Growers lose ripening grapes to flocks that get used to fixed noise makers. We are a start-up, and we want a self-driving bird-scaring robot with loudspeakers that patrols the rows by satellite position, calls as it goes and drives home to charge. The first machines must be with growers before next season's ripening, so we expect to change details between batches.

It works in rain, dust, mud and long grass, among people. Anyone standing at either end must be able to stop it, and a stop must silence it too. If it dies in a row, one person must be able to free it and push it on level ground. One person must also be able to take the battery out without dismantling anything above it. Besides its own station, it must accept the yard's 48 V charger, which has an SB50 plug.

| Need | Target or limit |
|---|---|
| Volume | 20 a year |
| Patrol on level rows | 6 km/h, 7 h on a charge |
| Recharge, unattended | within 8 h |
| Slopes up, down and across | 15° |
| Width, length, height | at most 1.1, 1.6 and 2.5 m |
| Turn at the row's end | within a 2.2 m circle |
| Clearance over ruts and prunings | at least 90 mm |
| Mass, for a light trailer | at most 190 kg |
| Scaring gear carried | 40 kg |
| Sound, all round | at least 110 dB at 1 m |
| Satellite view | clear above vines 1.8 m high |
| Battery, lifted by one person | at most 25 kg |
| Weather protection | IP54 |

# The design

## What the rows ask of it

I size the drive at the mass limit of 190 kg, with 400 mm tyres.

- Climbing 15° with 5% rolling resistance: 190 × 9.81 × (0.259 + 0.05) = 576 N, or 29 N m at each of four wheels.
- Turning on the spot scrubs the tyres sideways. With friction of 0.7, each wheel needs about 0.7 × 466 N × 310/350 × 0.2 m = 58 N m, and 5 N m more to roll.
- Patrol at 6 km/h is 80 rpm at the wheel.

The turn sets the peak torque and the climb the continuous torque.

## Turning at the end of a row

| Choice | Taken | Rejected, and why |
|---|---|---|
| Steering | Four driven wheels, steered by the speed difference between sides | Steered front axle: at 35° lock on a 620 mm wheelbase the front corner sweeps a 3.6 m circle; the limit is 2.2 m |
| Battery | Low tunnel, out through the front | On top of the body: about 390 mm higher, which lifts the centre of mass about 56 mm, and the deck is in the way |
| Drive | Right-angle gearbox, motor lengthwise | Motor across the body: motor, brake and encoder alone take 152 mm; the bay beside the tunnel has 110 mm |
| Sound | Two tiers of four horns, the upper turned 45° | One ring of eight: the drivers would meet inside unless the rims spread to 0.98 m; two tiers need 0.87 m |
| Body and deck | Aluminium sheet | Steel of equal thickness: tub and deck alone gain about 32 kg |

The farthest corner lies 530 mm sideways and 780 mm ahead of the middle, so it turns within 1.89 m.

## Four wheel drives beside a battery

Each 400 W, 3,000 rpm motor drives through 30:1. That gives 100 rpm, or 7.5 km/h. Torque at the wheel is 1.27 × 30 × 0.92 = 35 N m rated and 2.5 × 30 × 0.92 = 69 N m peak, against 29 and 63 needed. The friction is a guess, so turns on hard, dry ground are to be tested. The gearbox is rated at 90 N m.

Wheel loads must stay off the gearbox. Each C45 axle runs in two 6205 bearings, 44 mm apart, in its own flanged housing. In a turn the axle sees 466 N of weight and 326 N of scrub at the tyre's radius. At the 24.5 mm relief groove that makes 88 N m, or 61 MPa in bending, before notch effects. A fatigue sum with notch, drive torque and shocks is still to be done. The outer bearing takes 2.5 kN against a static rating of about 7.8 kN. A 5 mm bracket doubles the 3 mm wall at each axle.

The spring brakes are 1.5 N m on purpose. I estimate the centre of mass to lie 612 mm up and 259 mm behind the front axle. On a 15° descent the rear wheels go light, and the front pair alone brakes with 2 × 1.5 × 30 / 0.2 = 450 N. Lifting the rear takes 152 × 9.81 × cos 15° × 259/612 = 610 N. A 2 N m brake would give 600 N. Latching releases, reached through 100 mm side ports, free a dead robot.

## Seven hours, then home

The 51.2 V, 50 Ah pack holds 2,560 Wh. At an estimated mean of 340 W it lasts 7.5 h. At 8 A it refills in 6.3 h plus taper. It weighs 22 kg, slides on acetal runners and plugs itself in. Two contacts under the nose meet the station. A side socket takes the yard's plug.

## Carrying horns above vines

I allow 28 kg for the head, centred 1.98 m up. A 1 g sideways shock on an unguyed 65 × 3 mm mast gives 28 × 9.81 × 1.2 = 330 N m at the gussets' tops, or 22 MPa each way. Repeated over rough rows, that is too much for welded aluminium. Four guys at 1,495 mm relieve the foot; what they leave to its welds has to be worked out.

The foot clamps through the deck and two 40 × 40 × 3 mm bars. The 40 kg of gear, taken as 400 N at mid-span of both bars, stresses them to about 5 MPa.

Each 16 ohm horn gets 18 W, the most that a bridge gives from 24 V: 24² / 2 / 16. The satellite antenna lies on the head's roof, 2.2 m up, where the horn rims mask less than the lowest 10° of sky.

## What twenty a year allows

Laser files and printed parts can change between batches, and 20 a year would not repay moulds.

| Pieces | Material | Process and what it asks |
|---|---|---|
| Body, deck, boxes, head | 5052-H32, 2 to 8 mm | Laser, folds, TIG; clinch parts go in while sheets are single |
| Deck tubes, risers, mast, head sleeve and collar, tray bearers | 6063-T6 | Sawn and drilled; spacers inside at the eye bolts and the head's bolts |
| Bearing housings | 6061-T6 | Turned; bearing and seal seats in one chucking |
| Axles, hubs | C45 | Turned, keyed; axle seats ground |
| Camera housing, sensor pods, display surround, dock block | PA12 | Powder printed |
| Vent hoods, drive cradles | ASA | Filament printed without supports |
| Battery runners | Acetal | Laser-cut, countersunk |
| Gaskets; filters; pads | Foam; felt; EPDM | Cut from sheet |
| Bearing spacers | Mild steel S235 | Turned from tube |
| Charging contacts | Brass C360 | Turned, nickel plated |
| Tie-down loops | Stainless 304 | Rod, threaded and bent |
| Circuit boards | FR4 | Etched and assembled |

Wheels, gearmotors, battery, controllers, computer, sensors, horns and switches are bought.

## Stopping it, and silencing it

A stop station stands at each end of the deck. Both act on two relays that drop the motor contactor, the controllers' torque and the brakes, and shut down the amplifiers. Contact edges span both ends and both sides; each side edge is wired through an end edge. Near obstacles and backward, speed is held to 0.15 m/s. Braking at 1 m/s², the robot then stops in 0.15² / 2 = 11 mm plus its reaction time, against the 25 mm by which the edge can yield; this is to be tested. In a turn on the spot the corners swing sideways, 943/350 = 2.7 times as fast as the wheels run. At 0.15 m/s they would need 2.7 × 0.15² / 2 = 30 mm, more than an edge yields. So the wheels are held to 0.08 m/s there, and the corners stop in 2.7 × 0.08² / 2 = 9 mm plus the reaction time, which is to be tested too. The edges end in caps at these very corners, and a cap may feel nothing; whether a touch there stops the robot is to be tested. The side edges cost 60 mm of width, and half a turn takes 14 s. At the mass limit each motor then gives 63/35 = 1.8 times its rated torque for that long; whether it stays cool enough is to be tested.

## Cables, assembly and service

Power runs from the battery through a 40 A fuse, isolator and contactor to two controllers, one for each side. One plugged umbilical joins body and control box. Two eight-core cables climb the mast to plugs under the head.

The tub is welded first. Each gearmotor is lowered onto a cradle, and its axle cartridge enters from outside. Then come power equipment, battery, lid and deck, which eight M8 studs hold to the body's risers. Boxes, head and horns follow, and the guys last. Fuses, contactor, converters and controllers are reached through side and rear covers with the deck on.

## Check against the brief

| Target | Verdict |
|---|---|
| 20 a year | No made piece needs a mould; building hours, and a schedule that beats next season's ripening, aren't worked out yet |
| 6 km/h, level | Met: 7.5 km/h available |
| 7 h | To be tested: 7.5 h calculated, leaving 7% for ageing |
| Recharge in 8 h | To be tested: 6.3 h plus taper. The docked robot's own 24 V loads, up to 77 W or 1.5 A, would make it 50 / 6.5 = 7.7 h plus taper, so most must switch off |
| 15° slopes | Torque met for straight travel. Missed for a turn on the spot facing uphill: 24 + 56 + 5 = 85 N m a wheel at 190 kg, above the 69 available. Stronger motors wouldn't cure it: with friction of 0.7, a wheel that carries 450 N grips with 0.7 × 450 × 0.2 = 63 N m. So it refuses to turn on the spot above 3°, where a wheel needs 5 + 58 = 63 N m of grip and has 0.7 × 465 × 0.2 = 65 N m, and its motor gives 68 of 69 N m; whether it turns even there, and whether steeper ground can be allowed, is to be tested. For 15°, a wider track or shorter wheelbase, which cuts the scrub, has to be worked out. Tipping estimated at atan(259/612) = 23° forward and atan(350/612) = 30° sideways; to be tested |
| 1.1 × 1.6 × 2.5 m | Met: 1.06 × 1.41 × 2.26 m, with the contact edges |
| 2.2 m circle | Met in size: 1.89 m; for torque, see the turns to be tested |
| 90 mm clearance | Met on unloaded tyres: 109 mm, under the charging contacts; that the tyres flatten by less than 19 mm is to be measured |
| 190 kg | To be weighed: 152 kg estimated, though the pieces may add up to nearer 172 |
| 40 kg of gear | To be tested: the mast bars carry it easily at rest, but shocks on rough rows are untried |
| 110 dB | To be tested: about 122 dB estimated. That harms ears close by, so the horns must fall silent while anyone is near; the distance and all-round sensing have to be worked out |
| Satellite view | Met: antenna 0.4 m above the vines |
| Patrol and drive home by itself | Not shown: receiver, camera and computer are aboard, but driving software and station are still to be designed |
| Battery 25 kg, out without dismantling anything above | Met: 22 kg, out through the front once two latches are open and the clamp is off |
| IP54 | To be tested; filtered vents are one limit, the battery and its connector in their open tunnel another: their ratings must be asked for. Mud and long grass are untried |
| Work among people | Missed: it needs a laser scanner and horns that fall silent near people. The scanner's place, its clear view and its link to the stop relays have to be worked out |
| Stop at both ends, pushing by hand, yard charger | Provided; to be tried with users. The yard charger's voltage, its current (the fuse is 15 A) and whether its plug bridges the pilot contacts must be asked |
| Cost | Not costed |

A hazard that stays open:

- At patrol speed the contact edges are too thin to protect anyone. That rests on the camera and range sensors. Neither is made to guard people, so a safety-rated outdoor laser scanner must act on the stop relays, at 1.67² / 2 = 1.4 m plus the reaction distance; whether long grass trips it is to be tested.

Trade-offs I accept:

- Descents of 5 to 15° are held to 0.7 m/s.
- The lower horns' rims reach down to 1.70 m, so 1.8 m vines shade them slightly. A taller mast would cost tipping margin.
- Changing a gearmotor means taking off the deck and the body's lid.

The model that follows has neither the scanner nor the silencing yet, and I won't release it among people without both. Until tests allow turns on steeper ground, it goes only to vineyards whose rows end on slopes of 3° or less; whether the first growers have such rows is still to be asked.

design.py (build123d, millimetres) builds the pieces and their assembly, and ends with product, the parts list, where each made piece names the folder of its shop programs. Its other words: bodies: what moves as one, the first standing still; joins: how the copies of a body hold; joints: a tree, each at 0 in the pose drawn; couples: gears, screws, belts and cables; rolls: how it runs on the floor; cables: drawn only; order: each copy with the way it comes from, and how far; show: about six seconds of the product at work; along: threaded on before the wire is fixed; carries: the load of its use; yearly: how many are made in a year; spec: the ratings, loads, sizes and flows of such a product; drives: what moves each axis; tools: tool points with their payload; unit: two parts of one bought reducer or screw; harnesses: wires and cables with their ends, holds and runs, cut to length. Part 1 of 5:

FILE: design.py
"""Vineyard bird-scaring robot: a skid-steered four-wheel carrier with eight horn loudspeakers on a guyed mast. It drives toward -y."""

import math
from functools import cache

from build123d import *


# Running gear
TRACK, WHEELBASE = 700, 620
TYRE_D, TYRE_W, LUGS, LUG_H = 400, 100, 16, 15
AXLE_Z = TYRE_D / 2
BEAD_D, RIM_D, RIM_W, RIM_DISC = 203, 226, 84, 4  # 8 inch rim
WHEEL_PCD, WHEEL_SPIGOT = 100, 60  # four M12 on PCD 100

# Sheet metal: thickness and inside radius
SHEET, BEND_R = 3, 4
SKIN = 2
THIN, THIN_R = 2, 2.5
PLATE, PLATE_R = 5, 7
GASKET, SQUEEZED = 3, 2  # soft closed-cell foam, and what the flanges of its nuts leave of it
FILTER = 5  # open polyester filter fleece, class G3
CLEAR = {3: 3.4, 4: 4.5, 5: 5.5, 6: 6.6, 8: 9, 10: 11, 12: 12.5, 16: 16.5}
CLINCH = {4: (5.4, 7.9, 2), 5: (6.4, 8.7, 2), 6: (8.7, 11, 4)}  # shank, body, height
SEALED_NUT_HOLE, SEALED_NUT_FLANGE, SEALED_NUT_L, GASKET_HOLE = 7, 12, 17, 12.5
WIDE_WASHER, CRUSH_TUBE, CRUSH_PLAY = 1.6, (11, 16), 0.3
RIVET_HOLE, STANDOFF_HOLE, STANDOFF_H = 4.1, 4.2, 10
RIVET_NUTS = {6: (9, 12), 8: (11, 15)}  # hole, length

# Body
BODY_W, BODY_L, BODY_H, BODY_Z, LIP = 500, 800, 420, 145, 28
BODY_TOP, FLOOR_Z, TUB_L = BODY_Z + BODY_H, BODY_Z + SHEET, BODY_L - 2 * SHEET
TUNNEL_W, TUNNEL_TOP = 270, 412
LID_INSET, LID_PITCH = 17, 160
LID_SIDE_SCREWS = [(s * (BODY_W / 2 - LID_INSET), k * LID_PITCH) for s in (-1, 1) for k in range(-2, 3)]
LID_END_SCREWS = [(k * LID_PITCH, s * (BODY_L / 2 - LID_INSET)) for s in (-1, 1) for k in (-1, 0, 1)]
BRACKET_SCREWS = [(180, 282), (205, 248)]  # x, z on the end plates
BRACKET_Z, BRACKET_H, BRACKET_L, BRACKET_FLANGE = 154, 140, 170, 85
LOOP_X, LOOP_Z, LOOP_SPAN, LOOP_OUT, LOOP_IN, LOOP_R, LOOP_ROD, LOOP_THREAD = 195, 196, 40, 30, 22, 15, 10, 29
BREATHER_X, BREATHER_Z = 212, 392
BODY_SOCKET = (-130, 535)  # x, z on the front plate
POWER_SOCKET = (-205, 520)  # on the rear plate, seen from behind
HATCH_W, HATCH_H, HATCH_Z, HATCH_LINTEL = 326, 240, 270, 378
HATCH_SCREWS = [(s * 152, k * 100) for s in (-1, 1) for k in (-1, 0, 1)]
SERVICE_COVER, ISOLATOR_COVER = (356, 154, 100), (270, 154, 200)  # width, height, pitch of the screws
COVER_Z, COVER_LAP = 472, (18, 22)
HAND_HOLE, HAND_HOLE_Z, HAND_HOLE_PCD, HAND_RING = 100, 235, 126, (140, 4, 12)  # the ring's flange, its thickness, the ring's height
DRAINS = [(0, -340), (0, 340)]
ISOLATOR_Y, ISOLATOR_Z, ISOLATOR = -20, 480, (160, 160, 80)
ISOLATOR_SCREWS = [(a * 60, b * 35) for a in (-1, 1) for b in (-1, 1)]
ISOLATOR_STUDS, ISOLATOR_BOSS = [(-25, 25), (25, 25)], 16
CHARGE_Y, CHARGE_Z, CHARGE_SOCKET, CHARGE_SCREWS = -185, 390, (44, 48, 28), [(0, -32), (0, 32)]
CHARGE_HINGE = CHARGE_SOCKET[1] / 2 + 3

# Battery, and the dock contacts under it
BATTERY_W, BATTERY_L, BATTERY_H, BATTERY_NOSE = 230, 680, 193, -470  # sixteen cells in a row
BATTERY_GRIP, GRIP_BAR = (120, 58, 44), 20
BATTERY_SOCKET, BATTERY_SOCKET_Z = (64, 26, 16), 100
CONNECTOR_FLANGE, CONNECTOR_H, CONNECTOR_STUDS, CONNECTOR_POLES = 4, 24, [(-46, 0), (46, 0)], [(20, 0), (-20, 0)]
BEARER, BEARER_L, BEARER_X = 20, 580, 90
TRAY_Z, TRAY_NOSE, TRAY_W, WING_W, WING_L = FLOOR_Z + BEARER, -478, 240, 340, 76
TRAY_END = BATTERY_NOSE + BATTERY_L + 1 + SHEET
RUNNER, RUNNER_SCREWS, RUNNER_PIN, RUNNER_SINK = (30, 682, 5), [(0, 14), (0, 58)], 672, 9.6  # from the tray's nose
BATTERY_Z = TRAY_Z + SHEET + RUNNER[2]
BATTERY_TOP = BATTERY_Z + BATTERY_H
CLAMP_W, CLAMP_L, CLAMP_FACE, CLAMP_TAB = 242, 66, 48, 88
CLAMP_LUG, CLAMP_LUG_Z, CLAMP_ARM, CLAMP_EAR = (18, 30, 8), 355, 30, 25
CLAMP_LUG_Y = 5 - TUB_L / 2
CATCH_Y, CATCH_W, CATCH_H, CATCH_FOOT, CATCH_Z = -438, 52, 76, 48, 236
CATCH_SCREWS = [(18, -14), (18, 14)]
GUIDE_H = 22
DOCK_BLOCK, DOCK_Y, DOCK_FLOOR, DOCK_SEAT = (90, 66, 54), -434, 8, 14
DOCK_STUDS, DOCK_CONTACTS = [(-55, 0), (55, 0)], [(-20, -10), (20, -10)]
CONTACT_D, CONTACT_HEAD, CONTACT_STEM, DOCK_CABLE_Z = 24, 5, 26, 157

# Wheel drive, along the axle from the body's side outward
RATIO = 30
BEARING_BORE, BEARING_D, BEARING_W = 25, 52, 15  # 6205-2RS C3
BEARINGS_AT = (-6, 38)
SPACER_L = BEARINGS_AT[1] - BEARINGS_AT[0] - BEARING_W
INNER_SPACER, OUTER_SPACER = (25.2, 32), (46, 51.8)
COLLAR_AT, COLLAR_D = BEARINGS_AT[1] + BEARING_W, 32
SPIGOT_D, SPIGOT_L, FLANGE_D, FLANGE_T, BARREL_D, HOUSING_L, SHOULDER_D = 62, 13, 108, 12, 66, 68, 46
HOUSING_BOLTS = [(a * 31, b * 31) for a in (-1, 1) for b in (-1, 1)]
BORE_GROOVE, SHAFT_GROOVE = (55, 2.15), (23.9, 1.3)  # DIN 472 and DIN 471
SEAL_W = 7
DRIVE_D, DRIVE_END, DRIVE_STEP = 24, -82, -12
HUB_AT, HUB_END = 71, 106
WHEEL_AT = (TRACK - BODY_W) / 2
HUB_FACE = WHEEL_AT - RIM_DISC / 2
HUB_D, HUB_T, SKIRT_D, SKIRT_BORE, SKIRT_L = 126, 12, 75, 69, 10
AXLE_END = HUB_END - 1
KEY_W, KEY_H, KEY_SUNK = 8, 7, 4  # DIN 6885
DRIVE_KEY, HUB_KEY = (-50, 50), (88, 28)  # middle, length
WASHER_D, WASHER_T, RING_EDGE = 40, 8, 0.5
GEAR_FACE, GEAR_CUBE, GEAR_W, GEAR_BARREL, GEAR_NOSE = -SHEET - PLATE, 84, 80, 76, 120
MOTOR_SIDE, MOTOR_L, MOTOR_PCD, BRAKE_L, ENCODER_L = 60, 95, 70, 35, 22
MOTOR_LEAD, ENCODER_LEAD = 45, 141
BRAKE_D, LEVER_AT, LEVER_R, LEVER_L, LEVER_LEAN = 56, 17, 38, 53, 25
CRADLE_W, CRADLE_H, CRADLE_PLAY = 60, 26, 0.4

# Power equipment above the battery tunnel
GEAR_PLATE_Z = TUNNEL_TOP + SHEET
EQUIPMENT_Z = GEAR_PLATE_Z + SHEET
GEAR_PLATE, GEAR_PLATE_Y = (TUNNEL_W, 608), 54
GEAR_PLATE_STUDS = [(s * 120, y) for s in (-1, 1) for y in (-236, 285)]
ROOF_GLAND_Y, ROOF_GLAND_X = 378, {"plus": -10, "minus": 22, "dock": -110, "gauge": 120}
ROOF_GLANDS = [(x, ROOF_GLAND_Y) for x in ROOF_GLAND_X.values()]
UNIT_FOOT, UNIT_EAR = 3, 9
UNITS = {  # case, and where each copy stands: x, y, turn. Each is within a forearm's reach of a cover
    "Motor controller": ((150, 100, 36), [(-85, 0, -90), (85, 0, 90)]),
    "Contactor": ((80, 70, 44), [(-80, 240, 0)]),
    "Fuse block": ((60, 60, 30), [(80, 325, 0)]),
    "Main fuse": ((90, 60, 24), [(-75, 325, 0)]),
    "Minus bar": ((150, 30, 36), [(0, 205, 90)]),
    "Converter": ((75, 80, 28), [(82, -180, 0), (82, 175, 0)]),
    "Charge diode": ((50, 60, 22), [(-100, 147, 90)]),
}

# Deck
DECK_W, DECK_L, DECK_EDGE, DECK_Y, DECK_Z = 1000, 1350, 50, -75, 670
TUBE, TUBE_WALL = 40, 2
FRAME_TOP = DECK_Z - SKIN
FRAME_Z = FRAME_TOP - TUBE
RISER, RISER_L, RISER_Y = (30, 150), 220, 290
RISER_SCREWS = [(y, z) for y in (215, 365) for z in (500, 540)]
RISER_BORE, RISER_ACCESS = 6.6, 20
RISER_SEAT, RISER_SEAT_Y, SEAT_RIVETS = (120, 40), 310, [(k * 45, 0) for k in (-1, 0, 1)]
DECK_STUDS_Y, DECK_STUD_BORE, DECK_STUD_L = (235, 385), 10, 35
RAIL_X = (BODY_W + RISER[0]) / 2
END_BAR_Y, END_BAR_L = DECK_L / 2 - 40, DECK_W - 14
EYE_X = 465
EDGE_H, EDGE_OUT, EDGE_Z, EDGE_LEAD_X = 36, 30, 638, -180
EDGE_RIVETS = [k * 230 for k in range(-2, 3)]
SIDE_RAIL_L, SIDE_EDGE_L = DECK_L - 10, DECK_L + 2 * EDGE_OUT  # a side edge laps over the ends of both end edges
SIDE_RIVETS = [k * 200 for k in range(-3, 4)]
CAMERA_BOX, CAMERA_WALL, CAMERA_NOSE, CAMERA_Z, CAMERA_EARS = (264, 100, 116), 4, -728, 570, 144
CAMERA = (224, 36, 34)
CAMERA_EYES = [(-94, 18), (-60, 24), (41, 26), (69, 14), (100, 28)]  # x, width
CAMERA_SCREWS, CAMERA_LEAD_X = [(-40, 0), (40, 0)], 70
FACE_SCREWS = [(a * 122, b * 32) for a in (-1, 1) for b in (-1, 1)]
POD, POD_X, POD_NOSE, POD_EARS, SENSOR, SENSOR_Z = (104, 80, 46), 315, -728, 64, (76, 50, 26), 580
SENSOR_SCREWS = [(-26, 0), (26, 0)]
EAR_T = 8
STOP_BOX, STOP_X, STOP_SETBACK, STOP_LUG, STOP_LEAD = (148, 60, 65), 308, 5, 84, (17, 38)
STOP_BUTTONS = {"Reset button": -28, "Key switch": 6, "Stop button": 47}
ANTENNA_AT, POST_D, POST_H, POST_STUD = (-325, -240), 20, 120, 16
ANTENNA_THREAD = (15.875, 2.309)  # 5/8-11 UNC survey thread
POST_PAD = 2 * (-ANTENNA_AT[0] - RAIL_X) - TUBE
SMA_THREAD, SMA_HOLE, SMA_OUT, SMA_IN = (6.35, 0.706), 6.5, 13, 12  # SMA socket, 1/4-36
GROMMETS, GROMMET_HOLE = [(165, -677), (-POWER_SOCKET[0], 518)], 14

# White box and black case: width, depth, height of the walls
BOX, BOX_Y, CASE, CASE_Y = (550, 440, 233), -440, (340, 190, 247), 195
PAD_D, PAD_T, LID_H, LID_GAP = 40, 2.5, 35, 3
LID_FOAM, LID_BITE = 6, 2  # the latches draw the rim this far into the foam
BOX_Z = DECK_Z + SQUEEZED
BOX_FEET = [(a * 225, b * 185) for a in (-1, 1) for b in (-1, 1)]
BOX_DRAIN_D, BOX_DRAIN_INSET = 6, 16
BOX_DRAINS = [(a * (BOX[0] / 2 - BOX_DRAIN_INSET), b * (BOX[1] / 2 - BOX_DRAIN_INSET)) for a in (-1, 1) for b in (-1, 1)]
CASE_FEET = [(a * 145, b * 68) for a in (-1, 1) for b in (-1, 1)]
LATCH_X, KEEPER_DOWN, LATCH_REACH, BATTERY_LATCH_REACH, LATCH_RIVET_X = 223, 22, 36, 62, 16
FLOOR_GLAND_Y = -540
FLOOR_GLANDS = {"left sensor": -230, "front edge": -180, "rear edge": -80, "right sensor": -30, "front stop": 20, "camera": 70}
ANTENNA_GLAND, SOUND_SOCKET, STOP_SOCKET = (-335, 745), (-280, 722), (-405, 698)  # y, z in the left wall
BOX_AERIAL = (45, 740)  # x, z in the rear wall
VENT_Y, VENT_Z, VENT_PITCH, VENT_SLOT = -440, 782, (60, 16), (46, 4)
DISPLAY_X, DISPLAY_Z, SURROUND, DISPLAY, DISPLAY_WINDOW = 29, 740, (212, 128, 32), (180, 112, 25), (170, 102)
SURROUND_SCREWS, SURROUND_BOSS = [(a * 98, b * 48) for a in (-1, 1) for b in (-1, 1)], 9
REST_L, REST_LEG, REST_HOLES = 136, 22, (-50, 50)
BOX_UNITS = {
    "Computer": ((160, 110, 50), [(150, -440, 0)]),
    "Receiver": ((70, 50, 24), [(-40, -262, 0)]),
    "Modem": ((84, 56, 26), [(130, -264, 0)]),
}
CONTROL_BOARD, CONTROL_AT = (200, 120), (-110, -390)
CONTROL_HOLES = [(x, y) for x in (-94, 0, 94) for y in (-54, 54)]
SOUND_NETS = ["LINE_L", "LINE_R", "GND", "RUN", "MUTE1", "MUTE2", "MUTE3", "MUTE4"]
CONTROL_HEADERS = {  # what it serves, its family, x, y, nets from pin 1. Two plugs are alike only where a swap does no harm
    "J1": ("umbilical", "Mini-Fit", -25, -42, ["+24V", "GND", "CANH", "CANL", "COIL", "STO", "MIRROR", "PILOT"]),
    "J2": ("front stop", "Micro-Fit", 75, -42, ["+24V_F", "KEYED", "KEYED", "READY", "KEY1", "A1", "B1", "START"]),
    "J3": ("rear stop", "Micro-Fit", -82, 3, ["KEY1", "A1", "B1", "READY", "KEYED", "A2", "B2", "START"]),
    "J4": ("front edge", "Micro-Fit", -55, -42, ["EDGE_F", "GND"]),
    "J5": ("rear edge", "JST VH", 20, -42, ["EDGE_R", "GND"]),
    "J6": ("left sensor", "JST XH", -80, -42, ["+5V", "TRIG_L", "GND", "ECHO_L"]),
    "J7": ("right sensor", "JST XH", 45, -42, ["+5V", "TRIG_R", "GND", "ECHO_R"]),
    "J8": ("computer", "Micro-Fit", 80, 35, ["+24V_C", "GND", "CANH", "CANL"]),
    "J9": ("line in", "JST XH", 80, 15, SOUND_NETS[:3]),
    "J10": ("sound", "JST XH", -70, 42, SOUND_NETS),
}
AMP_BOARD, BOARD_T = (250, 110), 1.6
HORN_NETS = [[f"H{4 * tier + k}{pole}" for pole in "PN" for k in range(1, 5)] for tier in (0, 1)]
AMP_HEADERS = {"J2": ("sound", "JST XH", -100, 38, SOUND_NETS), "J3": ("lower horns", "Micro-Fit", -100, -36, HORN_NETS[0]), "J4": ("upper horns", "Micro-Fit", 100, -36, HORN_NETS[1])}
AMP_SUPPLY_AT = (100, 38)
AMP_HOLES = [(x, y) for x in (-119, -40, 40, 119) for y in (-49, 49)]
CASE_GLAND_Z, HORN_GLAND_X, POWER_GLAND_X = 770, 100, 130
HOOD, HOOD_Z, HOOD_SCREWS = (110, 76, 32), 848, [(-48, 0), (48, 0)]

# Mast and head
MAST, MAST_WALL, MAST_TOP, GUY_Z = 65, 3, 1760, 1495
FOOT, FOOT_T, FOOT_PITCH, GUSSET = 180, 8, 140, (50, 100)
FOOT_BOLTS = [(a * FOOT_PITCH / 2, b * FOOT_PITCH / 2) for a in (-1, 1) for b in (-1, 1)]
MAST_Z = DECK_Z + FOOT_T
SLEEVE, SLEEVE_WALL, SLEEVE_L, SLEEVE_BOLTS = 75, 4.5, 208, (1580, 1655)
SLEEVE_Y, BUSH_L, BUSH_HOLE = (SLEEVE - MAST) / 2 - SLEEVE_WALL, 7, 17
HEAD_COLLAR, HEAD_COLLAR_L = 85, 78
CUBE, TIER, POST_LEG = 240, 212, 48
POST_AT = CUBE / 2 - SHEET - SQUEEZED
SILL = (2 * (POST_AT - POST_LEG), 26)
TIERS_Z = (MAST_TOP + PLATE, MAST_TOP + PLATE + TIER + SHEET)
PANEL_SCREW_X, PANEL_SCREW_PITCH = 88, 75
PANEL_SCREWS = [(s * PANEL_SCREW_X, k * PANEL_SCREW_PITCH) for s in (-1, 1) for k in (-1, 0, 1)]
HEAD_SOCKETS = [(-90, -90), (90, -90)]
ROOF_Z, HEAD_AERIAL, PUCK_D, PUCK_H, PUCK_STUD = TIERS_Z[1] + TIER, (60, 60), 70, 22, 14
SOCKET_OUT, SOCKET_IN, PLUG_L = 20, 16, 62
EYE_R, EYE_WIRE, EYE_H, TURNBUCKLE_L = 14, 8, 20, 210
GUY_DIP = 52  # the mast's eyes stand upright, and each pair of guys pulls in their plane at this angle

# Bought re-entrant horn, from its panel outward
BELL_T, TRIM_D, TRIM_SET = 1.5, 7, 1.5
BELL_WAIST, BELL_FLARE, BELL_MOUTH = (74, 125), (127, 251), (169, 279)  # radius inside, height
BELL_NECK, BELL_CORNER, BELL_HOLE = 58, 8, 35.5
DRIVER_THREAD = (34.925, 1.411)  # 1 3/8-18 driver thread
DRIVER_D, DRIVER_L, DRIVER_SNOUT, DRIVER_NUT = 100, 58, 20, (46, 4)
BELL_BACK, THROAT_AT, HORN_RING = DRIVER_NUT[1], DRIVER_SNOUT - SHEET + 1, (70, 100)
TONE_ARM = [(12.5, THROAT_AT), (20, 256)]  # radius inside, height
REFLEX_SKIRT, REFLEX_TIP, REFLEX_WALL = (40, 25), (31, 268), 1  # radius outside, height
CAP_D, CAP_L, STRUT_AT, STRUT_D = 60, 4, 195, 5

UP, DOWN, LEFT, RIGHT, FRONT, BACK = (0, 0, 1), (0, 0, -1), (-1, 0, 0), (1, 0, 0), (0, -1, 0), (0, 1, 0)
CUT = Mode.SUBTRACT
CENTRE = [(0, 0)]


# Features that many pieces share


def rounds(d, z0, z1, points=CENTRE, plane=Plane.XY, mode=Mode.ADD):
    """Round bosses between two heights over a plane."""
    extrude([plane.offset(z0) * Pos(*p) * Face(Wire.make_circle(d / 2)) for p in points], z1 - z0, dir=plane.z_dir, mode=mode)


def holes(d, z0, z1, points=CENTRE, plane=Plane.XY):
    rounds(d, z0, z1, points, plane, CUT)


def pads(w, h, z0, z1, points=CENTRE, plane=Plane.XY, r=0, mode=Mode.ADD):
    """Rectangles with corners of radius r, between two heights over a plane."""
    with BuildSketch(plane.offset(z0)) as outline:
        with Locations(*points):
            if 2 * r == h:
                SlotOverall(w, h)
            elif r:
                RectangleRounded(w, h, r)
            else:
                Rectangle(w, h)
    extrude(outline.sketch, z1 - z0, dir=plane.z_dir, mode=mode)


def pockets(w, h, z0, z1, points=CENTRE, plane=Plane.XY, r=0):
    pads(w, h, z0, z1, points, plane, r, CUT)


def hexagon(flats, z0, z1, points=CENTRE, plane=Plane.XY, mode=Mode.ADD):
    with BuildSketch(plane.offset(z0)) as outline:
        with Locations(*points):
            RegularPolygon(flats / 2, 6, major_radius=False)
    extrude(outline.sketch, z1 - z0, dir=plane.z_dir, mode=mode)


def profile(points, plane=Plane.XZ):
    """A closed outline; a third number rounds that corner."""
    with BuildSketch(plane) as outline:
        with BuildLine():
            Polyline(*[p[:2] for p in points], close=True)
        make_face()
        for x, y, r in (p for p in points if len(p) == 3):
            fillet(outline.vertices().sort_by_distance((x, y, 0))[0], r)
    return outline.sketch


def folded(line, t, r, plane):
    """The section of a sheet folded square; line is its outside, and turns left at each bend."""
    ways = [(Vector(b) - Vector(a)).normalized() for a, b in zip(line, line[1:])]
    lefts = [Vector(), *[Vector(-w.Y, w.X) * t for w in ways], Vector()]
    inside = [tuple(Vector(p) + a + b)[:2] for p, a, b in zip(line, lefts, lefts[1:])]
    return profile([line[0], *[(*p, r + t) for p in line[1:-1]], line[-1], inside[-1], *[(*p, r) for p in inside[-2:0:-1]], inside[0]], plane)


def flange_down(edge, out, width, depth, t, r, leg_width=None):
    """A flange folded down from a sheet whose top is z = 0; edge is the middle of its outer corner."""
    across = Plane(origin=edge, x_dir=out, z_dir=Vector(out).cross(Vector(UP)))
    extrude(profile([(0, -depth), (0, 0, r + t), (-r - t - 1, 0), (-r - t - 1, -t), (-t, -t, r), (-t, -depth)], across), width / 2, both=True)
    if leg_width:
        extrude(profile([(0, -depth), (0, -r - 2 * t), (-t, -r - 2 * t), (-t, -depth)], across), leg_width / 2, both=True)


def pan(w, l, depth, t, r):
    """A sheet with four edges folded down and relieved corners; its top is z = 0."""
    flat_w, flat_l = w - 2 * (r + t), l - 2 * (r + t)
    pads(flat_w, flat_l, -t, 0)
    for s in (-1, 1):
        flange_down((s * w / 2, 0, 0), (s, 0, 0), flat_l, depth, t, r, l - 2 * t - 0.5)
        flange_down((0, s * l / 2, 0), (0, s, 0), flat_w, depth, t, r, w - 2 * t - 0.5)


def box_tube(w, h, wall, z0, z1, plane=Plane.XY):
    pads(w, h, z0, z1, plane=plane)
    pockets(w - 2 * wall, h - 2 * wall, z0, z1, plane=plane)


def seam(w, h, r, plane, at=(0, 0)):
    """The groove round a bought housing where its lid meets it."""
    with BuildSketch(plane) as band:
        with Locations(at):
            Rectangle(w + 2, h + 2)
            RectangleRounded(w - 2, h - 2, r - 1, mode=CUT)
    extrude(band.sketch, 1, mode=CUT)


def both_sides(points):
    return [(s * x, y) for s in (-1, 1) for x, y in points]


def shifted(points, dx=0, dy=0):
    return [(x + dx, y + dy) for x, y in points]


def on_circle(d, count, start=45):
    return [tuple(Vector(d / 2, 0).rotate(Axis.Z, start + 360 * k / count))[:2] for k in range(count)]


def unit_ears(size):
    """Where a bought unit is held: two holes, or four on a large one."""
    return both_sides([(size[0] / 2 + UNIT_EAR, y) for y in ((-size[1] / 4, size[1] / 4) if size[1] >= 100 else (0,))])


def unit_studs(units):
    return [tuple(Vector(ear).rotate(Axis.Z, turn) + Vector(x, y))[:2] for size, places in units.values() for x, y, turn in places for ear in unit_ears(size)]


def latch_rivets(x, z):
    return [(x - LATCH_RIVET_X, z), (x + LATCH_RIVET_X, z)]


def cover_screws(size):
    width, height, pitch = size
    count = math.ceil(width / pitch)
    return [((k - (count - 1) / 2) * pitch, s * (height - COVER_LAP[1]) / 2) for s in (-1, 1) for k in range(count)]


def cover_opening(size, z0, z1, at=(0, 0), plane=Plane.XY, d=SEALED_NUT_HOLE):
    """The window under a cover, and the holes round it."""
    pockets(size[0] - 2 * COVER_LAP[0], size[1] - 2 * COVER_LAP[1], z0, z1, [at], plane, r=8)
    holes(d, z0, z1, shifted(cover_screws(size), *at), plane)


LOOP_LEGS = [(LOOP_X + s * LOOP_SPAN / 2, LOOP_Z) for s in (-1, 1)]
HAND_SCREWS = on_circle(HAND_HOLE_PCD, 4)
RISER_SEATS = both_sides([(RISER_SEAT_Y, FRAME_Z - RISER[1] - RISER_SEAT[1] / 2)])
DECK_STUDS = [(a * RAIL_X, b * y) for a in (-1, 1) for b in (-1, 1) for y in DECK_STUDS_Y]


# Body


@cache
def make_tub():
    half = BODY_W / 2
    axles = both_sides([(WHEELBASE / 2, AXLE_Z)])
    side = Plane(origin=(0, 0, -BODY_Z), x_dir=BACK, z_dir=RIGHT)
    with BuildPart() as tub:
        extrude(folded([(LIP - half, BODY_H), (-half, BODY_H), (-half, 0), (half, 0), (half, BODY_H), (half - LIP, BODY_H)], SHEET, BEND_R, Plane.XZ), TUB_L / 2, both=True)
        holes(SPIGOT_D + 0.5, -half, half, axles, side)
        holes(CLEAR[8], -half, half, [p for axle in axles for p in shifted(HOUSING_BOLTS, *axle)], side)
        holes(CLINCH[6][0], -half, half, both_sides(RISER_SCREWS), side)
        holes(RIVET_HOLE, -half, half, [p for seat in RISER_SEATS for p in shifted(SEAT_RIVETS, *seat)], side)
        holes(HAND_HOLE, -half, half, [(0, HAND_HOLE_Z)], side)
        holes(CLINCH[4][0], -half, half, shifted(HAND_SCREWS, 0, HAND_HOLE_Z), side)
        holes(25, -half, 0, [(CHARGE_Y, CHARGE_Z)], side)
        holes(CLINCH[4][0], -half, 0, shifted(CHARGE_SCREWS, CHARGE_Y, CHARGE_Z), side)
        cover_opening(ISOLATOR_COVER, -half, 0, (ISOLATOR_Y, COVER_Z), side)
        cover_opening(SERVICE_COVER, 0, half, (0, COVER_Z), side)
        holes(SEALED_NUT_HOLE, BODY_H - SHEET, BODY_H, LID_SIDE_SCREWS)
        holes(10, 0, SHEET, DRAINS)
    return tub.part


def end_plate(lintel, socket_at):
    """What front and rear plate share. The outer face is y = 0; returns the plane on which heights count from the ground."""
    half, corner = BODY_W / 2, BEND_R + SHEET
    lip, relief = half - LIP - 0.5, BODY_H - corner - SHEET
    face = Plane(origin=(0, 0, -BODY_Z), x_dir=RIGHT, z_dir=FRONT)
    edge = [(half, 0, corner), (half, BODY_H, corner), (lip + SHEET, BODY_H), (lip + SHEET, relief)]
    extrude(profile(edge + [(-x, *rest) for x, *rest in edge[::-1]]), SHEET, dir=BACK)
    extrude(folded([(LIP, BODY_H), (0, BODY_H), (0, relief)], SHEET, BEND_R, Plane.YZ), lip, both=True)
    pockets(TUNNEL_W, lintel - TRAY_Z, -SHEET, 0, [(0, (lintel + TRAY_Z) / 2)], face, r=4)
    holes(CLEAR[6], -SHEET, 0, both_sides(BRACKET_SCREWS), face)
    holes(CLEAR[LOOP_ROD], -SHEET, 0, both_sides(LOOP_LEGS), face)
    holes(CLEAR[16], -SHEET, 0, [socket_at], face)
    holes(SEALED_NUT_HOLE, BODY_H - SHEET, BODY_H, shifted(LID_END_SCREWS[:3], 0, BODY_L / 2))
    return face


@cache
def make_front_plate():
    with BuildPart() as plate:
        face = end_plate(TUNNEL_TOP, BODY_SOCKET)
        holes(CLEAR[12], -SHEET, 0, both_sides([(BREATHER_X, BREATHER_Z)]), face)
        holes(GROMMET_HOLE, -SHEET, 0, [(0, DOCK_CABLE_Z)], face)
    return plate.part


@cache
def make_rear_plate():
    with BuildPart() as plate:
        face = end_plate(HATCH_LINTEL, POWER_SOCKET)
        holes(CLINCH[5][0], -SHEET, 0, shifted(HATCH_SCREWS, 0, HATCH_Z), face)
        cover_opening(SERVICE_COVER, -SHEET, 0, (0, COVER_Z), face)
    return plate.part


@cache
def make_axle_bracket_a():
    """Doubles the wall at an axle and ties it to the end plate. Its origin is the body's inside corner"""
    inner, axle = BODY_W / 2 - SHEET, ((TUB_L - WHEELBASE) / 2, AXLE_Z - BRACKET_Z)
    with BuildPart() as bracket:
        extrude(folded([(0, BRACKET_L), (0, 0), (BRACKET_FLANGE, 0)], PLATE, PLATE_R, Plane.XY), BRACKET_H, dir=UP)
        holes(SPIGOT_D + 0.5, 0, PLATE, [axle], Plane.YZ)
        holes(CLEAR[8], 0, PLATE, shifted(HOUSING_BOLTS, *axle), Plane.YZ)
        for d, points in ((6, BRACKET_SCREWS), (LOOP_ROD, LOOP_LEGS)):
            holes(CLEAR[d], -PLATE, 0, [(inner - x, z - BRACKET_Z) for x, z in points], Plane.XZ)
    return bracket.part


@cache
def make_axle_bracket_b():
    other_hand = make_axle_bracket_a()
    with BuildPart() as bracket:
        mirror(other_hand, Plane.YZ)
    return bracket.part


@cache
def make_bulkhead():
    with BuildPart() as wall:
        pads(TUB_L, TUNNEL_TOP - FLOOR_Z, 0, THIN)
    return wall.part


@cache
def make_clamp_lug():
    """An ear of the battery clamp drops behind it"""
    w, h, t = CLAMP_LUG
    with BuildPart() as lug:
        extrude(profile([(0, 0), (w, 0), (w, h - 8), (w - 4, h), (0, h)], Plane.XY), t, dir=UP)
    return lug.part


@cache
def make_tunnel_roof():
    with BuildPart() as roof:
        pads(TUNNEL_W + 2 * THIN, TUB_L, 0, SHEET)
        holes(5, 0, SHEET, GEAR_PLATE_STUDS)
        holes(CLEAR[12], 0, SHEET, ROOF_GLANDS)
    return roof.part


@cache
def make_tray_bearer():
    with BuildPart() as bearer:
        box_tube(BEARER, BEARER, TUBE_WALL, 0, BEARER_L)
    return bearer.part


@cache
def make_battery_tray():
    """Its sides stand up as guides, right from the tunnel's mouth. Its far end carries the connector, and hooks over the battery's rounded edge."""
    half, corner, length = TRAY_W / 2, BEND_R + SHEET, TRAY_END - TRAY_NOSE
    height = BATTERY_TOP + 1 + SHEET - TRAY_Z
    start, stop = WING_L + SHEET, length - 2 * corner
    wall = Plane(origin=(0, length, BATTERY_Z + BATTERY_SOCKET_Z - TRAY_Z), x_dir=RIGHT, z_dir=FRONT)
    with BuildPart() as tray:
        extrude(folded([(0, 0), (length, 0), (length, height), (length - 35, height)], SHEET, BEND_R, Plane.YZ), half - corner - SHEET, both=True)
        extrude(folded([(-half, GUIDE_H), (-half, 0), (half, 0), (half, GUIDE_H)], SHEET, BEND_R, Plane.XZ.offset(-start)), stop - start, dir=BACK)
        pads(WING_W, WING_L, 0, SHEET, [(0, WING_L / 2)], r=6)
        pockets(BATTERY_SOCKET[0] + 6, BATTERY_SOCKET[1] + 6, 0, SHEET, plane=wall, r=6)
        holes(4, 0, SHEET, CONNECTOR_STUDS, wall)
        holes(CLEAR[6], 0, SHEET, both_sides(shifted(CATCH_SCREWS, CLAMP_W / 2 - SHEET, CATCH_Y - TRAY_NOSE)))
        holes(CLEAR[4], 0, SHEET, both_sides(shifted(RUNNER_SCREWS, BEARER_X)))
        holes(4, 0, SHEET, shifted(DOCK_STUDS, 0, DOCK_Y - TRAY_NOSE) + both_sides([(BEARER_X, RUNNER_PIN)]))
    return tray.part


@cache
def make_battery_runner():
    """Screwed at its nose; its forked tail slides over a pin, and is free to grow"""
    w, l, t = RUNNER
    with BuildPart() as runner:
        pads(w, l, 0, t, [(0, l / 2)], r=4)
        extrude(profile([(-5, l), (-CLEAR[4] / 2, l - 5), (-CLEAR[4] / 2, RUNNER_PIN - 8), (CLEAR[4] / 2, RUNNER_PIN - 8), (CLEAR[4] / 2, l - 5), (5, l)], Plane.XY), t, dir=UP, mode=CUT)
        with Locations(*[(x, y, t) for x, y in RUNNER_SCREWS]):
            CounterSinkHole(CLEAR[4] / 2, RUNNER_SINK / 2, counter_sink_angle=90)
    return runner.part


@cache
def make_battery_clamp():
    """The green bar over the battery's nose. Two arms hook behind lugs in the tunnel and take the battery's thrust; the latches only hold it down.

    Its origin is the middle of its top front corner.
    """
    corner = BEND_R + SHEET
    middle, edge, tip = (CLAMP_L + corner) / 2, CLAMP_W / 2 - corner - SHEET, TUNNEL_W / 2 - 1
    ear = CLAMP_LUG_Y + CLAMP_LUG[0] + 0.5 - BATTERY_NOSE + SHEET
    arm = [(edge - CLAMP_ARM, CLAMP_L), (edge, CLAMP_L), (edge, ear, 6), (tip, ear), (tip, ear + CLAMP_EAR, 4), (edge - CLAMP_ARM, ear + CLAMP_EAR, 10)]
    with BuildPart() as clamp:
        pads(CLAMP_W - 2 * corner, CLAMP_L - corner, -SHEET, 0, [(0, middle)])
        flange_down((0, 0, 0), FRONT, CLAMP_W - 2 * corner, CLAMP_FACE, SHEET, BEND_R, CLAMP_W - 2 * SHEET)
        fillet(clamp.edges().filter_by(Axis.Y).group_by(Axis.Z)[0], 16)
        for s in (-1, 1):
            flange_down((s * CLAMP_W / 2, middle, 0), (s, 0, 0), CLAMP_L - corner, CLAMP_TAB, SHEET, BEND_R)
            extrude(profile([(s * x, *rest) for x, *rest in arm], Plane.XY), SHEET, dir=DOWN)
        holes(RIVET_HOLE, -CLAMP_W, CLAMP_W, latch_rivets(CATCH_Y - BATTERY_NOSE + SHEET, CATCH_Z + BATTERY_LATCH_REACH - BATTERY_TOP - SHEET), Plane.YZ)
    return clamp.part


@cache
def make_catch_bracket():
    with BuildPart() as bracket:
        extrude(folded([(0, CATCH_H), (0, 0), (CATCH_FOOT, 0)], SHEET, BEND_R, Plane.XZ), CATCH_W / 2, both=True)
        holes(CLEAR[6], 0, SHEET, CATCH_SCREWS)
        holes(RIVET_HOLE, 0, SHEET, latch_rivets(0, CATCH_Z - TRAY_Z - SHEET), Plane.YZ)
    return bracket.part


@cache
def make_body_lid():
    with BuildPart() as lid:
        pads(BODY_W - 4, BODY_L - 4, 0, THIN, r=6)
        holes(CLEAR[6], 0, THIN, LID_SIDE_SCREWS + LID_END_SCREWS)  # wide, for the scatter of the folded lips
    return lid.part


@cache
def make_body_gasket():
    with BuildPart() as gasket:
        pads(BODY_W - 4, BODY_L - 4, 0, GASKET, r=6)
        pockets(BODY_W - 2 * LIP, BODY_L - 2 * LIP, 0, GASKET, r=4)
        holes(GASKET_HOLE, 0, GASKET, LID_SIDE_SCREWS + LID_END_SCREWS)
    return gasket.part


def cover(size, t):
    pads(*size[:2], 0, t, r=10)
    holes(CLEAR[5], 0, t, cover_screws(size))


def cover_gasket(size):
    with BuildPart() as gasket:
        pads(*size[:2], 0, GASKET, r=10)
        cover_opening(size, 0, GASKET, d=GASKET_HOLE)
    return gasket.part


@cache
def make_service_cover():
    """The right one opens to both converters and a controller, the rear one to all fuses and the contactor"""
    with BuildPart() as plate:
        cover(SERVICE_COVER, THIN)
    return plate.part


@cache
def make_service_gasket():
    return cover_gasket(SERVICE_COVER)


@cache
def make_isolator_cover():
    """Comes off with the isolator on it, and opens to the left controller and the charge diode"""
    with BuildPart() as plate:
        cover(ISOLATOR_COVER, SHEET)
        holes(CLEAR[5], 0, SHEET, shifted(ISOLATOR_SCREWS, 0, ISOLATOR_Z - COVER_Z))
        holes(25, 0, SHEET, shifted(ISOLATOR_STUDS, 0, ISOLATOR_Z - COVER_Z))
    return plate.part


@cache
def make_isolator_gasket():
    return cover_gasket(ISOLATOR_COVER)


@cache
def make_hand_ring():
    """Through it a hand reaches the release levers of both brakes on its side"""
    flange, t, h = HAND_RING
    with BuildPart() as port:
        rounds(flange, 0, t)
        rounds(HAND_HOLE + 12, t, h)
        holes(HAND_HOLE, 0, h)
        holes(CLEAR[4], 0, t, HAND_SCREWS)
    return port.part


@cache
def make_hand_lid():
    h = HAND_RING[2]
    with BuildPart() as lid:
        rounds(HAND_HOLE, 2, h)
        rounds(HAND_HOLE + 12, h, h + 3)
        holes(HAND_HOLE - 8, 2, h)
        pads(70, 8, h + 3, h + 15, r=4)
    return lid.part


@cache
def make_hatch():  # behind the battery's connector
    with BuildPart() as hatch:
        pads(HATCH_W, HATCH_H, 0, THIN, r=10)
        holes(CLEAR[5], 0, THIN, HATCH_SCREWS)
    return hatch.part


@cache
def make_equipment_plate():
    with BuildPart() as plate:
        pads(*GEAR_PLATE, 0, SHEET, [(0, GEAR_PLATE_Y)], r=12)
        holes(4, 0, SHEET, unit_studs(UNITS))
        holes(CLEAR[5], 0, SHEET, GEAR_PLATE_STUDS)
    return plate.part


@cache
def make_dock_block():
    """Carries two contacts that ride up onto the dock's sprung rails. Each stands on a boss, in a drained well of its own."""
    w, l, h = DOCK_BLOCK
    with BuildPart() as block:
        pads(w, l, 0, h, r=8)
        chamfer(block.edges().group_by(Axis.Z)[0], 5)
        pads(w + 40, 24, h - 5, h, r=5)
        pockets(w - 14, l - 10, DOCK_FLOOR, h, r=4)
        pockets(20, 12, h - 22, h, [(0, l / 2)])
        pads(3, l - 10, DOCK_FLOOR, CONTACT_STEM + 2)
        rounds(20, DOCK_FLOOR, DOCK_SEAT, DOCK_CONTACTS)
        pockets(24, 8, 0, DOCK_FLOOR, shifted(DOCK_CONTACTS, 0, 30), r=4)  # drains
        holes(CLEAR[6], 0, DOCK_SEAT, DOCK_CONTACTS)
        holes(CLEAR[4], 0, h, DOCK_STUDS)
    return block.part


CONTACT_FRONT = [(CONTACT_D / 2 - 2, -CONTACT_HEAD), (CONTACT_D / 2, 2 - CONTACT_HEAD)]
CONTACT_BACK = [(2.3, CONTACT_STEM), (3, CONTACT_STEM - 0.7), (3, 0), (CONTACT_D / 2, 0)]


@cache
def make_dock_contact():
    with BuildPart() as contact:
        revolve(profile([(0, -CONTACT_HEAD), *CONTACT_FRONT, *CONTACT_BACK[::-1], (0, CONTACT_STEM)]))
    return contact.part


@cache
def make_tie_down_loop():
    half = LOOP_SPAN / 2
    with BuildPart() as loop:
        with BuildLine(Plane.XZ) as path:
            FilletPolyline((-half, -LOOP_IN), (-half, LOOP_OUT), (half, LOOP_OUT), (half, -LOOP_IN), radius=LOOP_R)
        with BuildSketch(Plane(origin=(-half, 0, -LOOP_IN))):
            Circle(LOOP_ROD / 2)
        sweep(path=path.line)
    return loop.part


# Wheel drive: z runs outward from the body's side

HOUSING_INBOARD = [(SPIGOT_D / 2 - 1, -SPIGOT_L), (SPIGOT_D / 2 - 0.02, 1 - SPIGOT_L), (SPIGOT_D / 2 - 0.02, 0), (FLANGE_D / 2 - 0.5, 0), (FLANGE_D / 2, 0.5)]
HOUSING_OUTBOARD = [(BARREL_D / 2 - 1, HOUSING_L), (BARREL_D / 2, HOUSING_L - 1), (BARREL_D / 2, FLANGE_T, 2), (FLANGE_D / 2 - 1, FLANGE_T), (FLANGE_D / 2, FLANGE_T - 1)]
BORE_R = 26.01  # 52 H7: the standing rings slide in
HOUSING_BORE = [(BEARING_D / 2 + 0.6, HOUSING_L), (BORE_R, HOUSING_L - 1), (BORE_R, BEARINGS_AT[0]), (SHOULDER_D / 2, BEARINGS_AT[0]), (SHOULDER_D / 2, -SPIGOT_L)]


@cache
def make_bearing_housing():
    with BuildPart() as housing:
        revolve(profile(HOUSING_INBOARD + HOUSING_OUTBOARD[::-1] + HOUSING_BORE))
        holes(BORE_GROOVE[0], COLLAR_AT, COLLAR_AT + BORE_GROOVE[1])
        holes(CLEAR[8], 0, FLANGE_T, HOUSING_BOLTS)
    return housing.part


SEAT_R, DRIVE_R, HUB_SEAT_R = 12.505, 11.98, 12.48  # ground to 25 k6 in the bearings; slip fits in gearbox and hub
AXLE_INBOARD = [(DRIVE_R - 1, DRIVE_END), (DRIVE_R, DRIVE_END + 1), (DRIVE_R, DRIVE_STEP - 1), (SEAT_R, DRIVE_STEP), (SEAT_R, COLLAR_AT), (COLLAR_D / 2 - 0.6, COLLAR_AT), (COLLAR_D / 2, COLLAR_AT + 1.5)]
AXLE_OUTBOARD = [(HUB_SEAT_R - 1, AXLE_END), (HUB_SEAT_R, AXLE_END - 1), (HUB_SEAT_R, HUB_AT, 0.8), (COLLAR_D / 2 - 0.6, HUB_AT), (COLLAR_D / 2, HUB_AT - 1.5)]
AXLE_TAP, AXLE_DRILL, SEAT_RELIEF = 24, 30, (24.5, 2)
WAIST_AT, WAIST_L = BEARINGS_AT[0] + BEARING_W + 3, SPACER_L - 6


def groove(d, width, z):
    revolve(profile([(d / 2, z), (d, z), (d, z + width), (d / 2, z + width)]), mode=CUT)


def tapped_end(d, core, face, way, thread, drilled):
    """A blind tapped hole on the axis, with its drill's point."""
    revolve(profile([(r, face + way * z) for r, z in [(0, 0), (d / 2, 0), (d / 2, thread), (core / 2, thread), (core / 2, drilled), (0, drilled + 0.18 * core)]]), mode=CUT)


@cache
def make_axle():
    along = Plane(origin=(0, 0, 0), x_dir=UP, z_dir=RIGHT)
    with BuildPart() as axle:
        revolve(profile([(0, DRIVE_END), *AXLE_INBOARD, *AXLE_OUTBOARD[::-1], (0, AXLE_END)]))
        groove(*SHAFT_GROOVE, BEARINGS_AT[0] - SHAFT_GROOVE[1])
        groove(*SEAT_RELIEF, COLLAR_AT - SEAT_RELIEF[1])
        groove(SEAT_RELIEF[0], WAIST_L, WAIST_AT)
        tapped_end(10, 8.5, AXLE_END, -1, AXLE_TAP, AXLE_DRILL)
        for d, (middle, length) in ((DRIVE_D, DRIVE_KEY), (BEARING_BORE, HUB_KEY)):
            pockets(length, KEY_W, d / 2 - KEY_SUNK, d, [(middle, 0)], along, r=KEY_W / 2)
    return axle.part


HUB_INBOARD = [(SKIRT_D / 2 - 0.5, HUB_AT - SKIRT_L), (SKIRT_D / 2, HUB_AT - SKIRT_L + 0.5), (SKIRT_D / 2, HUB_FACE - HUB_T, 2), (HUB_D / 2 - 1, HUB_FACE - HUB_T), (HUB_D / 2, HUB_FACE - HUB_T + 1)]
HUB_OUTBOARD = [(WHEEL_SPIGOT / 2 - 1.1, HUB_END), (WHEEL_SPIGOT / 2 - 0.1, HUB_END - 1), (WHEEL_SPIGOT / 2 - 0.1, HUB_FACE), (HUB_D / 2 - 1, HUB_FACE), (HUB_D / 2, HUB_FACE - 1)]
HUB_BORE = [(BEARING_BORE / 2 + 0.5, HUB_END), (BEARING_BORE / 2, HUB_END - 0.5)]
HUB_RECESS = [(SKIRT_BORE / 2 + 0.5, HUB_AT - SKIRT_L), (SKIRT_BORE / 2, HUB_AT - SKIRT_L + 0.5), (SKIRT_BORE / 2, HUB_AT), (BEARING_BORE / 2 + 1, HUB_AT), (BEARING_BORE / 2, HUB_AT + 1)]
KEYWAY_OVER = 3.3


@cache
def make_hub():
    """Its skirt laps over the housing, and keeps grass off the seal."""
    top = BEARING_BORE / 2 + KEYWAY_OVER
    with BuildPart() as hub:
        revolve(profile(HUB_INBOARD + HUB_OUTBOARD[::-1] + HUB_BORE + HUB_RECESS[::-1]))
        pockets(top, KEY_W, HUB_AT, HUB_END, [(top / 2, 0)])
        holes(12, HUB_FACE - HUB_T, HUB_FACE, on_circle(WHEEL_PCD, 4))
    return hub.part


def ring(bore, outside, length, edge=0):
    with BuildPart() as piece:
        rounds(outside, 0, length)
        holes(bore, 0, length)
        if edge:
            chamfer(piece.edges().filter_by(GeomType.CIRCLE).group_by(SortBy.RADIUS)[-1], edge)
    return piece.part


@cache
def make_inner_spacer():
    return ring(*INNER_SPACER, SPACER_L, RING_EDGE)


@cache
def make_outer_spacer():
    return ring(*OUTER_SPACER, SPACER_L, RING_EDGE)


@cache
def make_hub_washer():
    return ring(CLEAR[10], WASHER_D, WASHER_T, RING_EDGE)


@cache
def make_bearing_inner():
    return ring(BEARING_BORE, 33.6, BEARING_W)


@cache
def make_bearing_outer():
    return ring(34.1, BEARING_D, BEARING_W, 0.3)


@cache
def make_shaft_seal():
    with BuildPart() as seal:
        revolve(profile([(BEARING_D / 2 + 0.1, 0), (BEARING_D / 2 + 0.1, SEAL_W), (COLLAR_D / 2, SEAL_W), (COLLAR_D / 2, 6), (17.5, 4.5), (COLLAR_D / 2, 2), (COLLAR_D / 2, 1), (19, 1), (19, 5), (24, 5), (24, 0)]))
    return seal.part


def circlip(bore, outside, t):
    with BuildPart() as clip:
        rounds(outside, 0, t)
        holes(bore, 0, t)
        pockets(outside / 2, 5, 0, t, [(outside / 2, 0)])
    return clip.part


@cache
def make_bore_circlip():
    return circlip(46, BORE_GROOVE[0], 2)


@cache
def make_shaft_circlip():
    return circlip(SHAFT_GROOVE[0], 30, 1.2)


@cache
def make_key(length):
    with BuildPart() as key:
        pads(length, KEY_W, 0, KEY_H, r=KEY_W / 2)
    return key.part


@cache
def make_gearbox():
    """Bevel stage and two planetary stages. The origin is where the axes cross; the output is z, the input +x."""
    with BuildPart() as case:
        pads(GEAR_CUBE, GEAR_CUBE, -GEAR_W / 2, GEAR_W / 2, r=8)
        rounds(GEAR_BARREL, GEAR_CUBE / 2, GEAR_NOSE - 20, plane=Plane.YZ)
        pads(MOTOR_SIDE + 4, MOTOR_SIDE + 4, GEAR_NOSE - 20, GEAR_NOSE, plane=Plane.YZ, r=4)
        holes(40.4, -GEAR_W / 2, GEAR_W / 2)
        holes(SPIGOT_D, GEAR_W / 2 - 6, GEAR_W / 2)
        holes(66.4, -22.1, -13.1)
        holes(26.4, 0, GEAR_NOSE, plane=Plane.YZ)
        holes(44.4, GEAR_NOSE - 60.1, GEAR_NOSE - 39.9, plane=Plane.YZ)
        holes(50, GEAR_NOSE - 4, GEAR_NOSE, plane=Plane.YZ)
        holes(8, GEAR_W / 2 - 20, GEAR_W / 2, HOUSING_BOLTS)
        holes(5, GEAR_NOSE - 14, GEAR_NOSE, on_circle(MOTOR_PCD, 4), Plane.YZ)
    return case.part


@cache
def make_gearbox_output():
    top = DRIVE_D / 2 + KEYWAY_OVER
    with BuildPart() as sleeve:
        rounds(40, -GEAR_W / 2, GEAR_W / 2 - 7)
        rounds(66, -22, -13.2)
        holes(DRIVE_D, -GEAR_W / 2, GEAR_W / 2)
        pockets(top, KEY_W, -GEAR_W / 2, GEAR_W / 2, [(top / 2, 0)])
    return sleeve.part


@cache
def make_gearbox_input():
    with BuildPart() as shaft:
        rounds(26, 20.2 - GEAR_NOSE, -5)
        rounds(44, -60, -40)
        holes(14, -30, 0)
        pockets(5, 5, -30, 0, [(0, 6.8)])
    return shaft.part


@cache
def make_motor():
    with BuildPart() as motor:
        pads(MOTOR_SIDE, MOTOR_SIDE, 0, MOTOR_L, r=3)
        pockets(22, 22, 7, MOTOR_L, on_circle(MOTOR_SIDE * math.sqrt(2), 4), r=5)
        rounds(49.96, -3, 0)
        rounds(14, 0, MOTOR_SIDE / 2 + 6, [(0, MOTOR_LEAD)], Plane.YZ)
        holes(CLEAR[5], 0, 7, on_circle(MOTOR_PCD, 4))
        holes(14.2, -3, MOTOR_L)
        holes(31, 12, MOTOR_L - 10)
    return motor.part


@cache
def make_motor_rotor():
    with BuildPart() as rotor:
        rounds(14, -30, MOTOR_L + BRAKE_L + 10)
        rounds(30, 12.2, MOTOR_L - 10.2)
        pads(5, 5, -28, -8, [(0, 6.5)])
    return rotor.part


def lever_pins(mode=Mode.ADD):
    for s in (-1, 1):
        rounds(5, s * (BRAKE_D / 2 - 4), s * (BRAKE_D / 2 + 2), [(0, LEVER_AT)], Plane.XZ, mode)


@cache
def make_motor_brake():
    with BuildPart() as brake:
        rounds(BRAKE_D, 0, BRAKE_L)
        chamfer(brake.edges().filter_by(GeomType.CIRCLE), 1)
        holes(14.4, 0, BRAKE_L)
        lever_pins(CUT)
    return brake.part

@cache
def make_brake_lever():
    """Lifted, it latches and holds the brake off, so that a dead robot can be pushed; its switch then keeps the motor from running."""
    with BuildPart() as lever:
        rounds(BRAKE_D + 5, LEVER_AT - 5, LEVER_AT + 5)
        pads(LEVER_R + 6, 12, LEVER_AT - 5, LEVER_AT + 5, [(LEVER_R / 2 + 3, 0)])
        holes(BRAKE_D + 1, 0, BRAKE_L)
        pockets(BRAKE_D, 2 * BRAKE_D, 0, BRAKE_L, [(-BRAKE_D / 2 - 6, 0)])
        lever_pins()
        rounds(10, LEVER_AT, LEVER_AT + LEVER_L, [(LEVER_R, 0)])
    return lever.part


@cache
def make_drive_cradle():
    """Holds a gearmotor in line with the wall's hole while its axle is entered. The origin is on the floor under the gearbox's middle."""
    axis, side = AXLE_Z - FLOOR_Z, GEAR_CUBE / 2 + CRADLE_PLAY
    bed, end = axis - side, GEAR_NOSE - 22
    with BuildPart() as cradle:
        extrude(profile([(-side - 8, 0), (end, 0), (end, CRADLE_H), (side + 4, CRADLE_H), (side, CRADLE_H - 6), (side, bed), (-side, bed), (-side, CRADLE_H - 6), (-side - 4, CRADLE_H), (-side - 8, CRADLE_H)]), CRADLE_W / 2, both=True)
        holes(GEAR_BARREL + 2 * CRADLE_PLAY, 0, end, [(0, axis)], Plane.YZ)
    return cradle.part


@cache
def make_motor_encoder():
    with BuildPart() as cap:
        revolve(profile([(7.5, 0), (27, 0), (27, ENCODER_L, 3), (0, ENCODER_L), (0, 12), (7.5, 12)]))
        rounds(12, 20, MOTOR_SIDE / 2 + 6, [(0, ENCODER_LEAD - MOTOR_L - BRAKE_L)], Plane.YZ)
    return cap.part


@cache
def make_tyre():
    """Chevron lugs, staggered by half a pitch, run from the crown over each shoulder."""
    bead, crown, half, heel = BEAD_D / 2, TYRE_D / 2 - LUG_H, TYRE_W / 2, RIM_W / 2 - 8
    outside = [(bead, heel), (RIM_D / 2, heel), (140, half + 1, 40), (crown - 5, half - 8, 22)]
    inside = [(bead, heel - 8), (RIM_D / 2 + 2, heel - 7), (141, half - 8), (crown - 22, half - 13), (crown - 12, half - 24)]
    other = lambda points: [(r, -z, *rest) for r, z, *rest in points]
    with BuildPart() as lug:
        bar = Plane(origin=(140, 0, 0), x_dir=BACK, z_dir=RIGHT)
        extrude(profile([(-36, -3), (-24, -8), (8, 23), (22, half + 2), (3, half + 2), (-7, 30)], bar), 70, dir=RIGHT)
        revolve(profile([(crown - 4, -10), (TYRE_D / 2, -10), (TYRE_D / 2, half, 30), (158, half), (158, half - 6), (crown - 13, half - 15), (crown - 6, 18)]), mode=Mode.INTERSECT)
    far_lug = lug.part.mirror(Plane.XY).rotate(Axis.Z, 180 / LUGS)
    with BuildPart() as tyre:
        revolve(profile([*outside, (crown + 1, 0, 80), *other(outside)[::-1], *other(inside), (crown - 8, 0), *inside[::-1]]))
        with PolarLocations(0, LUGS):
            add([lug.part, far_lug])
    return tyre.part


VALVE_SEAT = Plane(origin=(BEAD_D / 2 - 14, 0, 12), x_dir=UP, z_dir=LEFT)


@cache
def make_rim():
    bead, heel, web = BEAD_D / 2, RIM_W / 2 - 8, RIM_DISC / 2
    half = [(WHEEL_SPIGOT / 2, web), (bead - 14, web, 3), (bead - 14, 21), (bead - 2, 26), (bead - 2, heel + 2, 2), (RIM_D / 2 - 2, heel + 2), (RIM_D / 2 - 2, RIM_W / 2), (RIM_D / 2, RIM_W / 2), (RIM_D / 2, heel, 2), (bead, heel), (bead, 24.5), (bead - 12, 19.5)]
    with BuildPart() as rim:
        revolve(profile(half + [(r, -z, *rest) for r, z, *rest in half[::-1]]))
        holes(13, -web, web, on_circle(WHEEL_PCD, 4))
        holes(8, -4, 1, plane=VALVE_SEAT)
    return rim.part


@cache
def make_valve():
    with BuildPart() as valve:
        revolve(profile([(0, -5), (6, -5), (6, -2), (4, -2), (4, 16, 2), (0, 16)]))
        rounds(6, 0, 14, [(0, 11)], Plane.YZ)
        rounds(9, 14, 24, [(0, 11)], Plane.YZ)
    return valve.part


# Deck

FRONT_BAR_Y = DECK_Y - END_BAR_Y
STOP_SCREWS_X = (STOP_X - STOP_LUG, STOP_X + STOP_LUG)
HANGERS_X = [s * x for s in (-1, 1) for x in (CAMERA_EARS, POD_X - POD_EARS, POD_X + POD_EARS)]
REST_Y = BOX_Y - BOX[1] / 2 - SURROUND[2] - THIN
DECK_FEET = shifted(BOX_FEET, 0, BOX_Y) + shifted(CASE_FEET, 0, CASE_Y)
REST_SCREWS_X = [DISPLAY_X + x for x in REST_HOLES]


@cache
def make_deck():
    top = Plane(origin=(0, -DECK_Y, 0))
    glands = FLOOR_GLANDS.values()
    with BuildPart() as deck:
        pan(DECK_W, DECK_L, DECK_EDGE, SKIN, THIN_R)
        holes(CLEAR[10], -SKIN, 0, FOOT_BOLTS, top)
        holes(8, -SKIN, 0, plane=top)  # drains the mast
        holes(CLEAR[8], -SKIN, 0, both_sides([(EYE_X, -END_BAR_Y), (EYE_X, END_BAR_Y)]))
        holes(CLEAR[8], -SKIN, 0, [ANTENNA_AT], top)
        holes(CLEAR[10], -SKIN, 0, [(s * x, -s * END_BAR_Y) for s in (-1, 1) for x in STOP_SCREWS_X] + [(x, -END_BAR_Y) for x in REST_SCREWS_X])
        holes(SEALED_NUT_HOLE, -SKIN, 0, DECK_FEET, top)
        holes(GROMMET_HOLE, -SKIN, 0, GROMMETS, top)
        pockets(max(glands) - min(glands) + 36, 36, -SKIN, 0, [((max(glands) + min(glands)) / 2, FLOOR_GLAND_Y)], top, r=18)
        holes(RIVET_HOLE, -DECK_L, DECK_L, [(x, EDGE_Z - DECK_Z) for x in EDGE_RIVETS], Plane.XZ)
        holes(RIVET_HOLE, -DECK_W, DECK_W, [(y, EDGE_Z - DECK_Z) for y in SIDE_RIVETS], Plane.YZ)
    return deck.part


def frame_tube(length, wall, through=(), above=(), below=(), nut=6):
    """A deck tube along x. through: bolt holes (x, size); above, below: rivet nuts."""
    with BuildPart() as tube:
        box_tube(TUBE, TUBE, wall, -length / 2, length / 2, Plane.YZ)
        for x, d in through:
            holes(d, -TUBE, TUBE, [(x, 0)])
        for row, way in ((above, TUBE), (below, -TUBE)):
            if row:
                holes(RIVET_NUTS[nut][0], 0, way, [(x, 0) for x in row])
    return tube.part


FRAME_TUBES = {
    "Deck rail": dict(length=2 * END_BAR_Y - TUBE, wall=TUBE_WALL, below=[y - DECK_Y for x, y in DECK_STUDS if x > 0], nut=8),
    "Front bar": dict(length=END_BAR_L, wall=TUBE_WALL, through=both_sides([(EYE_X, CLEAR[8])]), above=[*STOP_SCREWS_X, *REST_SCREWS_X], below=HANGERS_X),
    "Rear bar": dict(length=END_BAR_L, wall=TUBE_WALL, through=both_sides([(EYE_X, CLEAR[8])]), above=STOP_SCREWS_X),
    "Mast bar": dict(length=2 * RAIL_X - TUBE, wall=SHEET, through=both_sides([(FOOT_PITCH / 2, CLEAR[10])])),
}


@cache
def make_deck_rail():
    return frame_tube(**FRAME_TUBES["Deck rail"])


@cache
def make_front_bar():
    return frame_tube(**FRAME_TUBES["Front bar"])
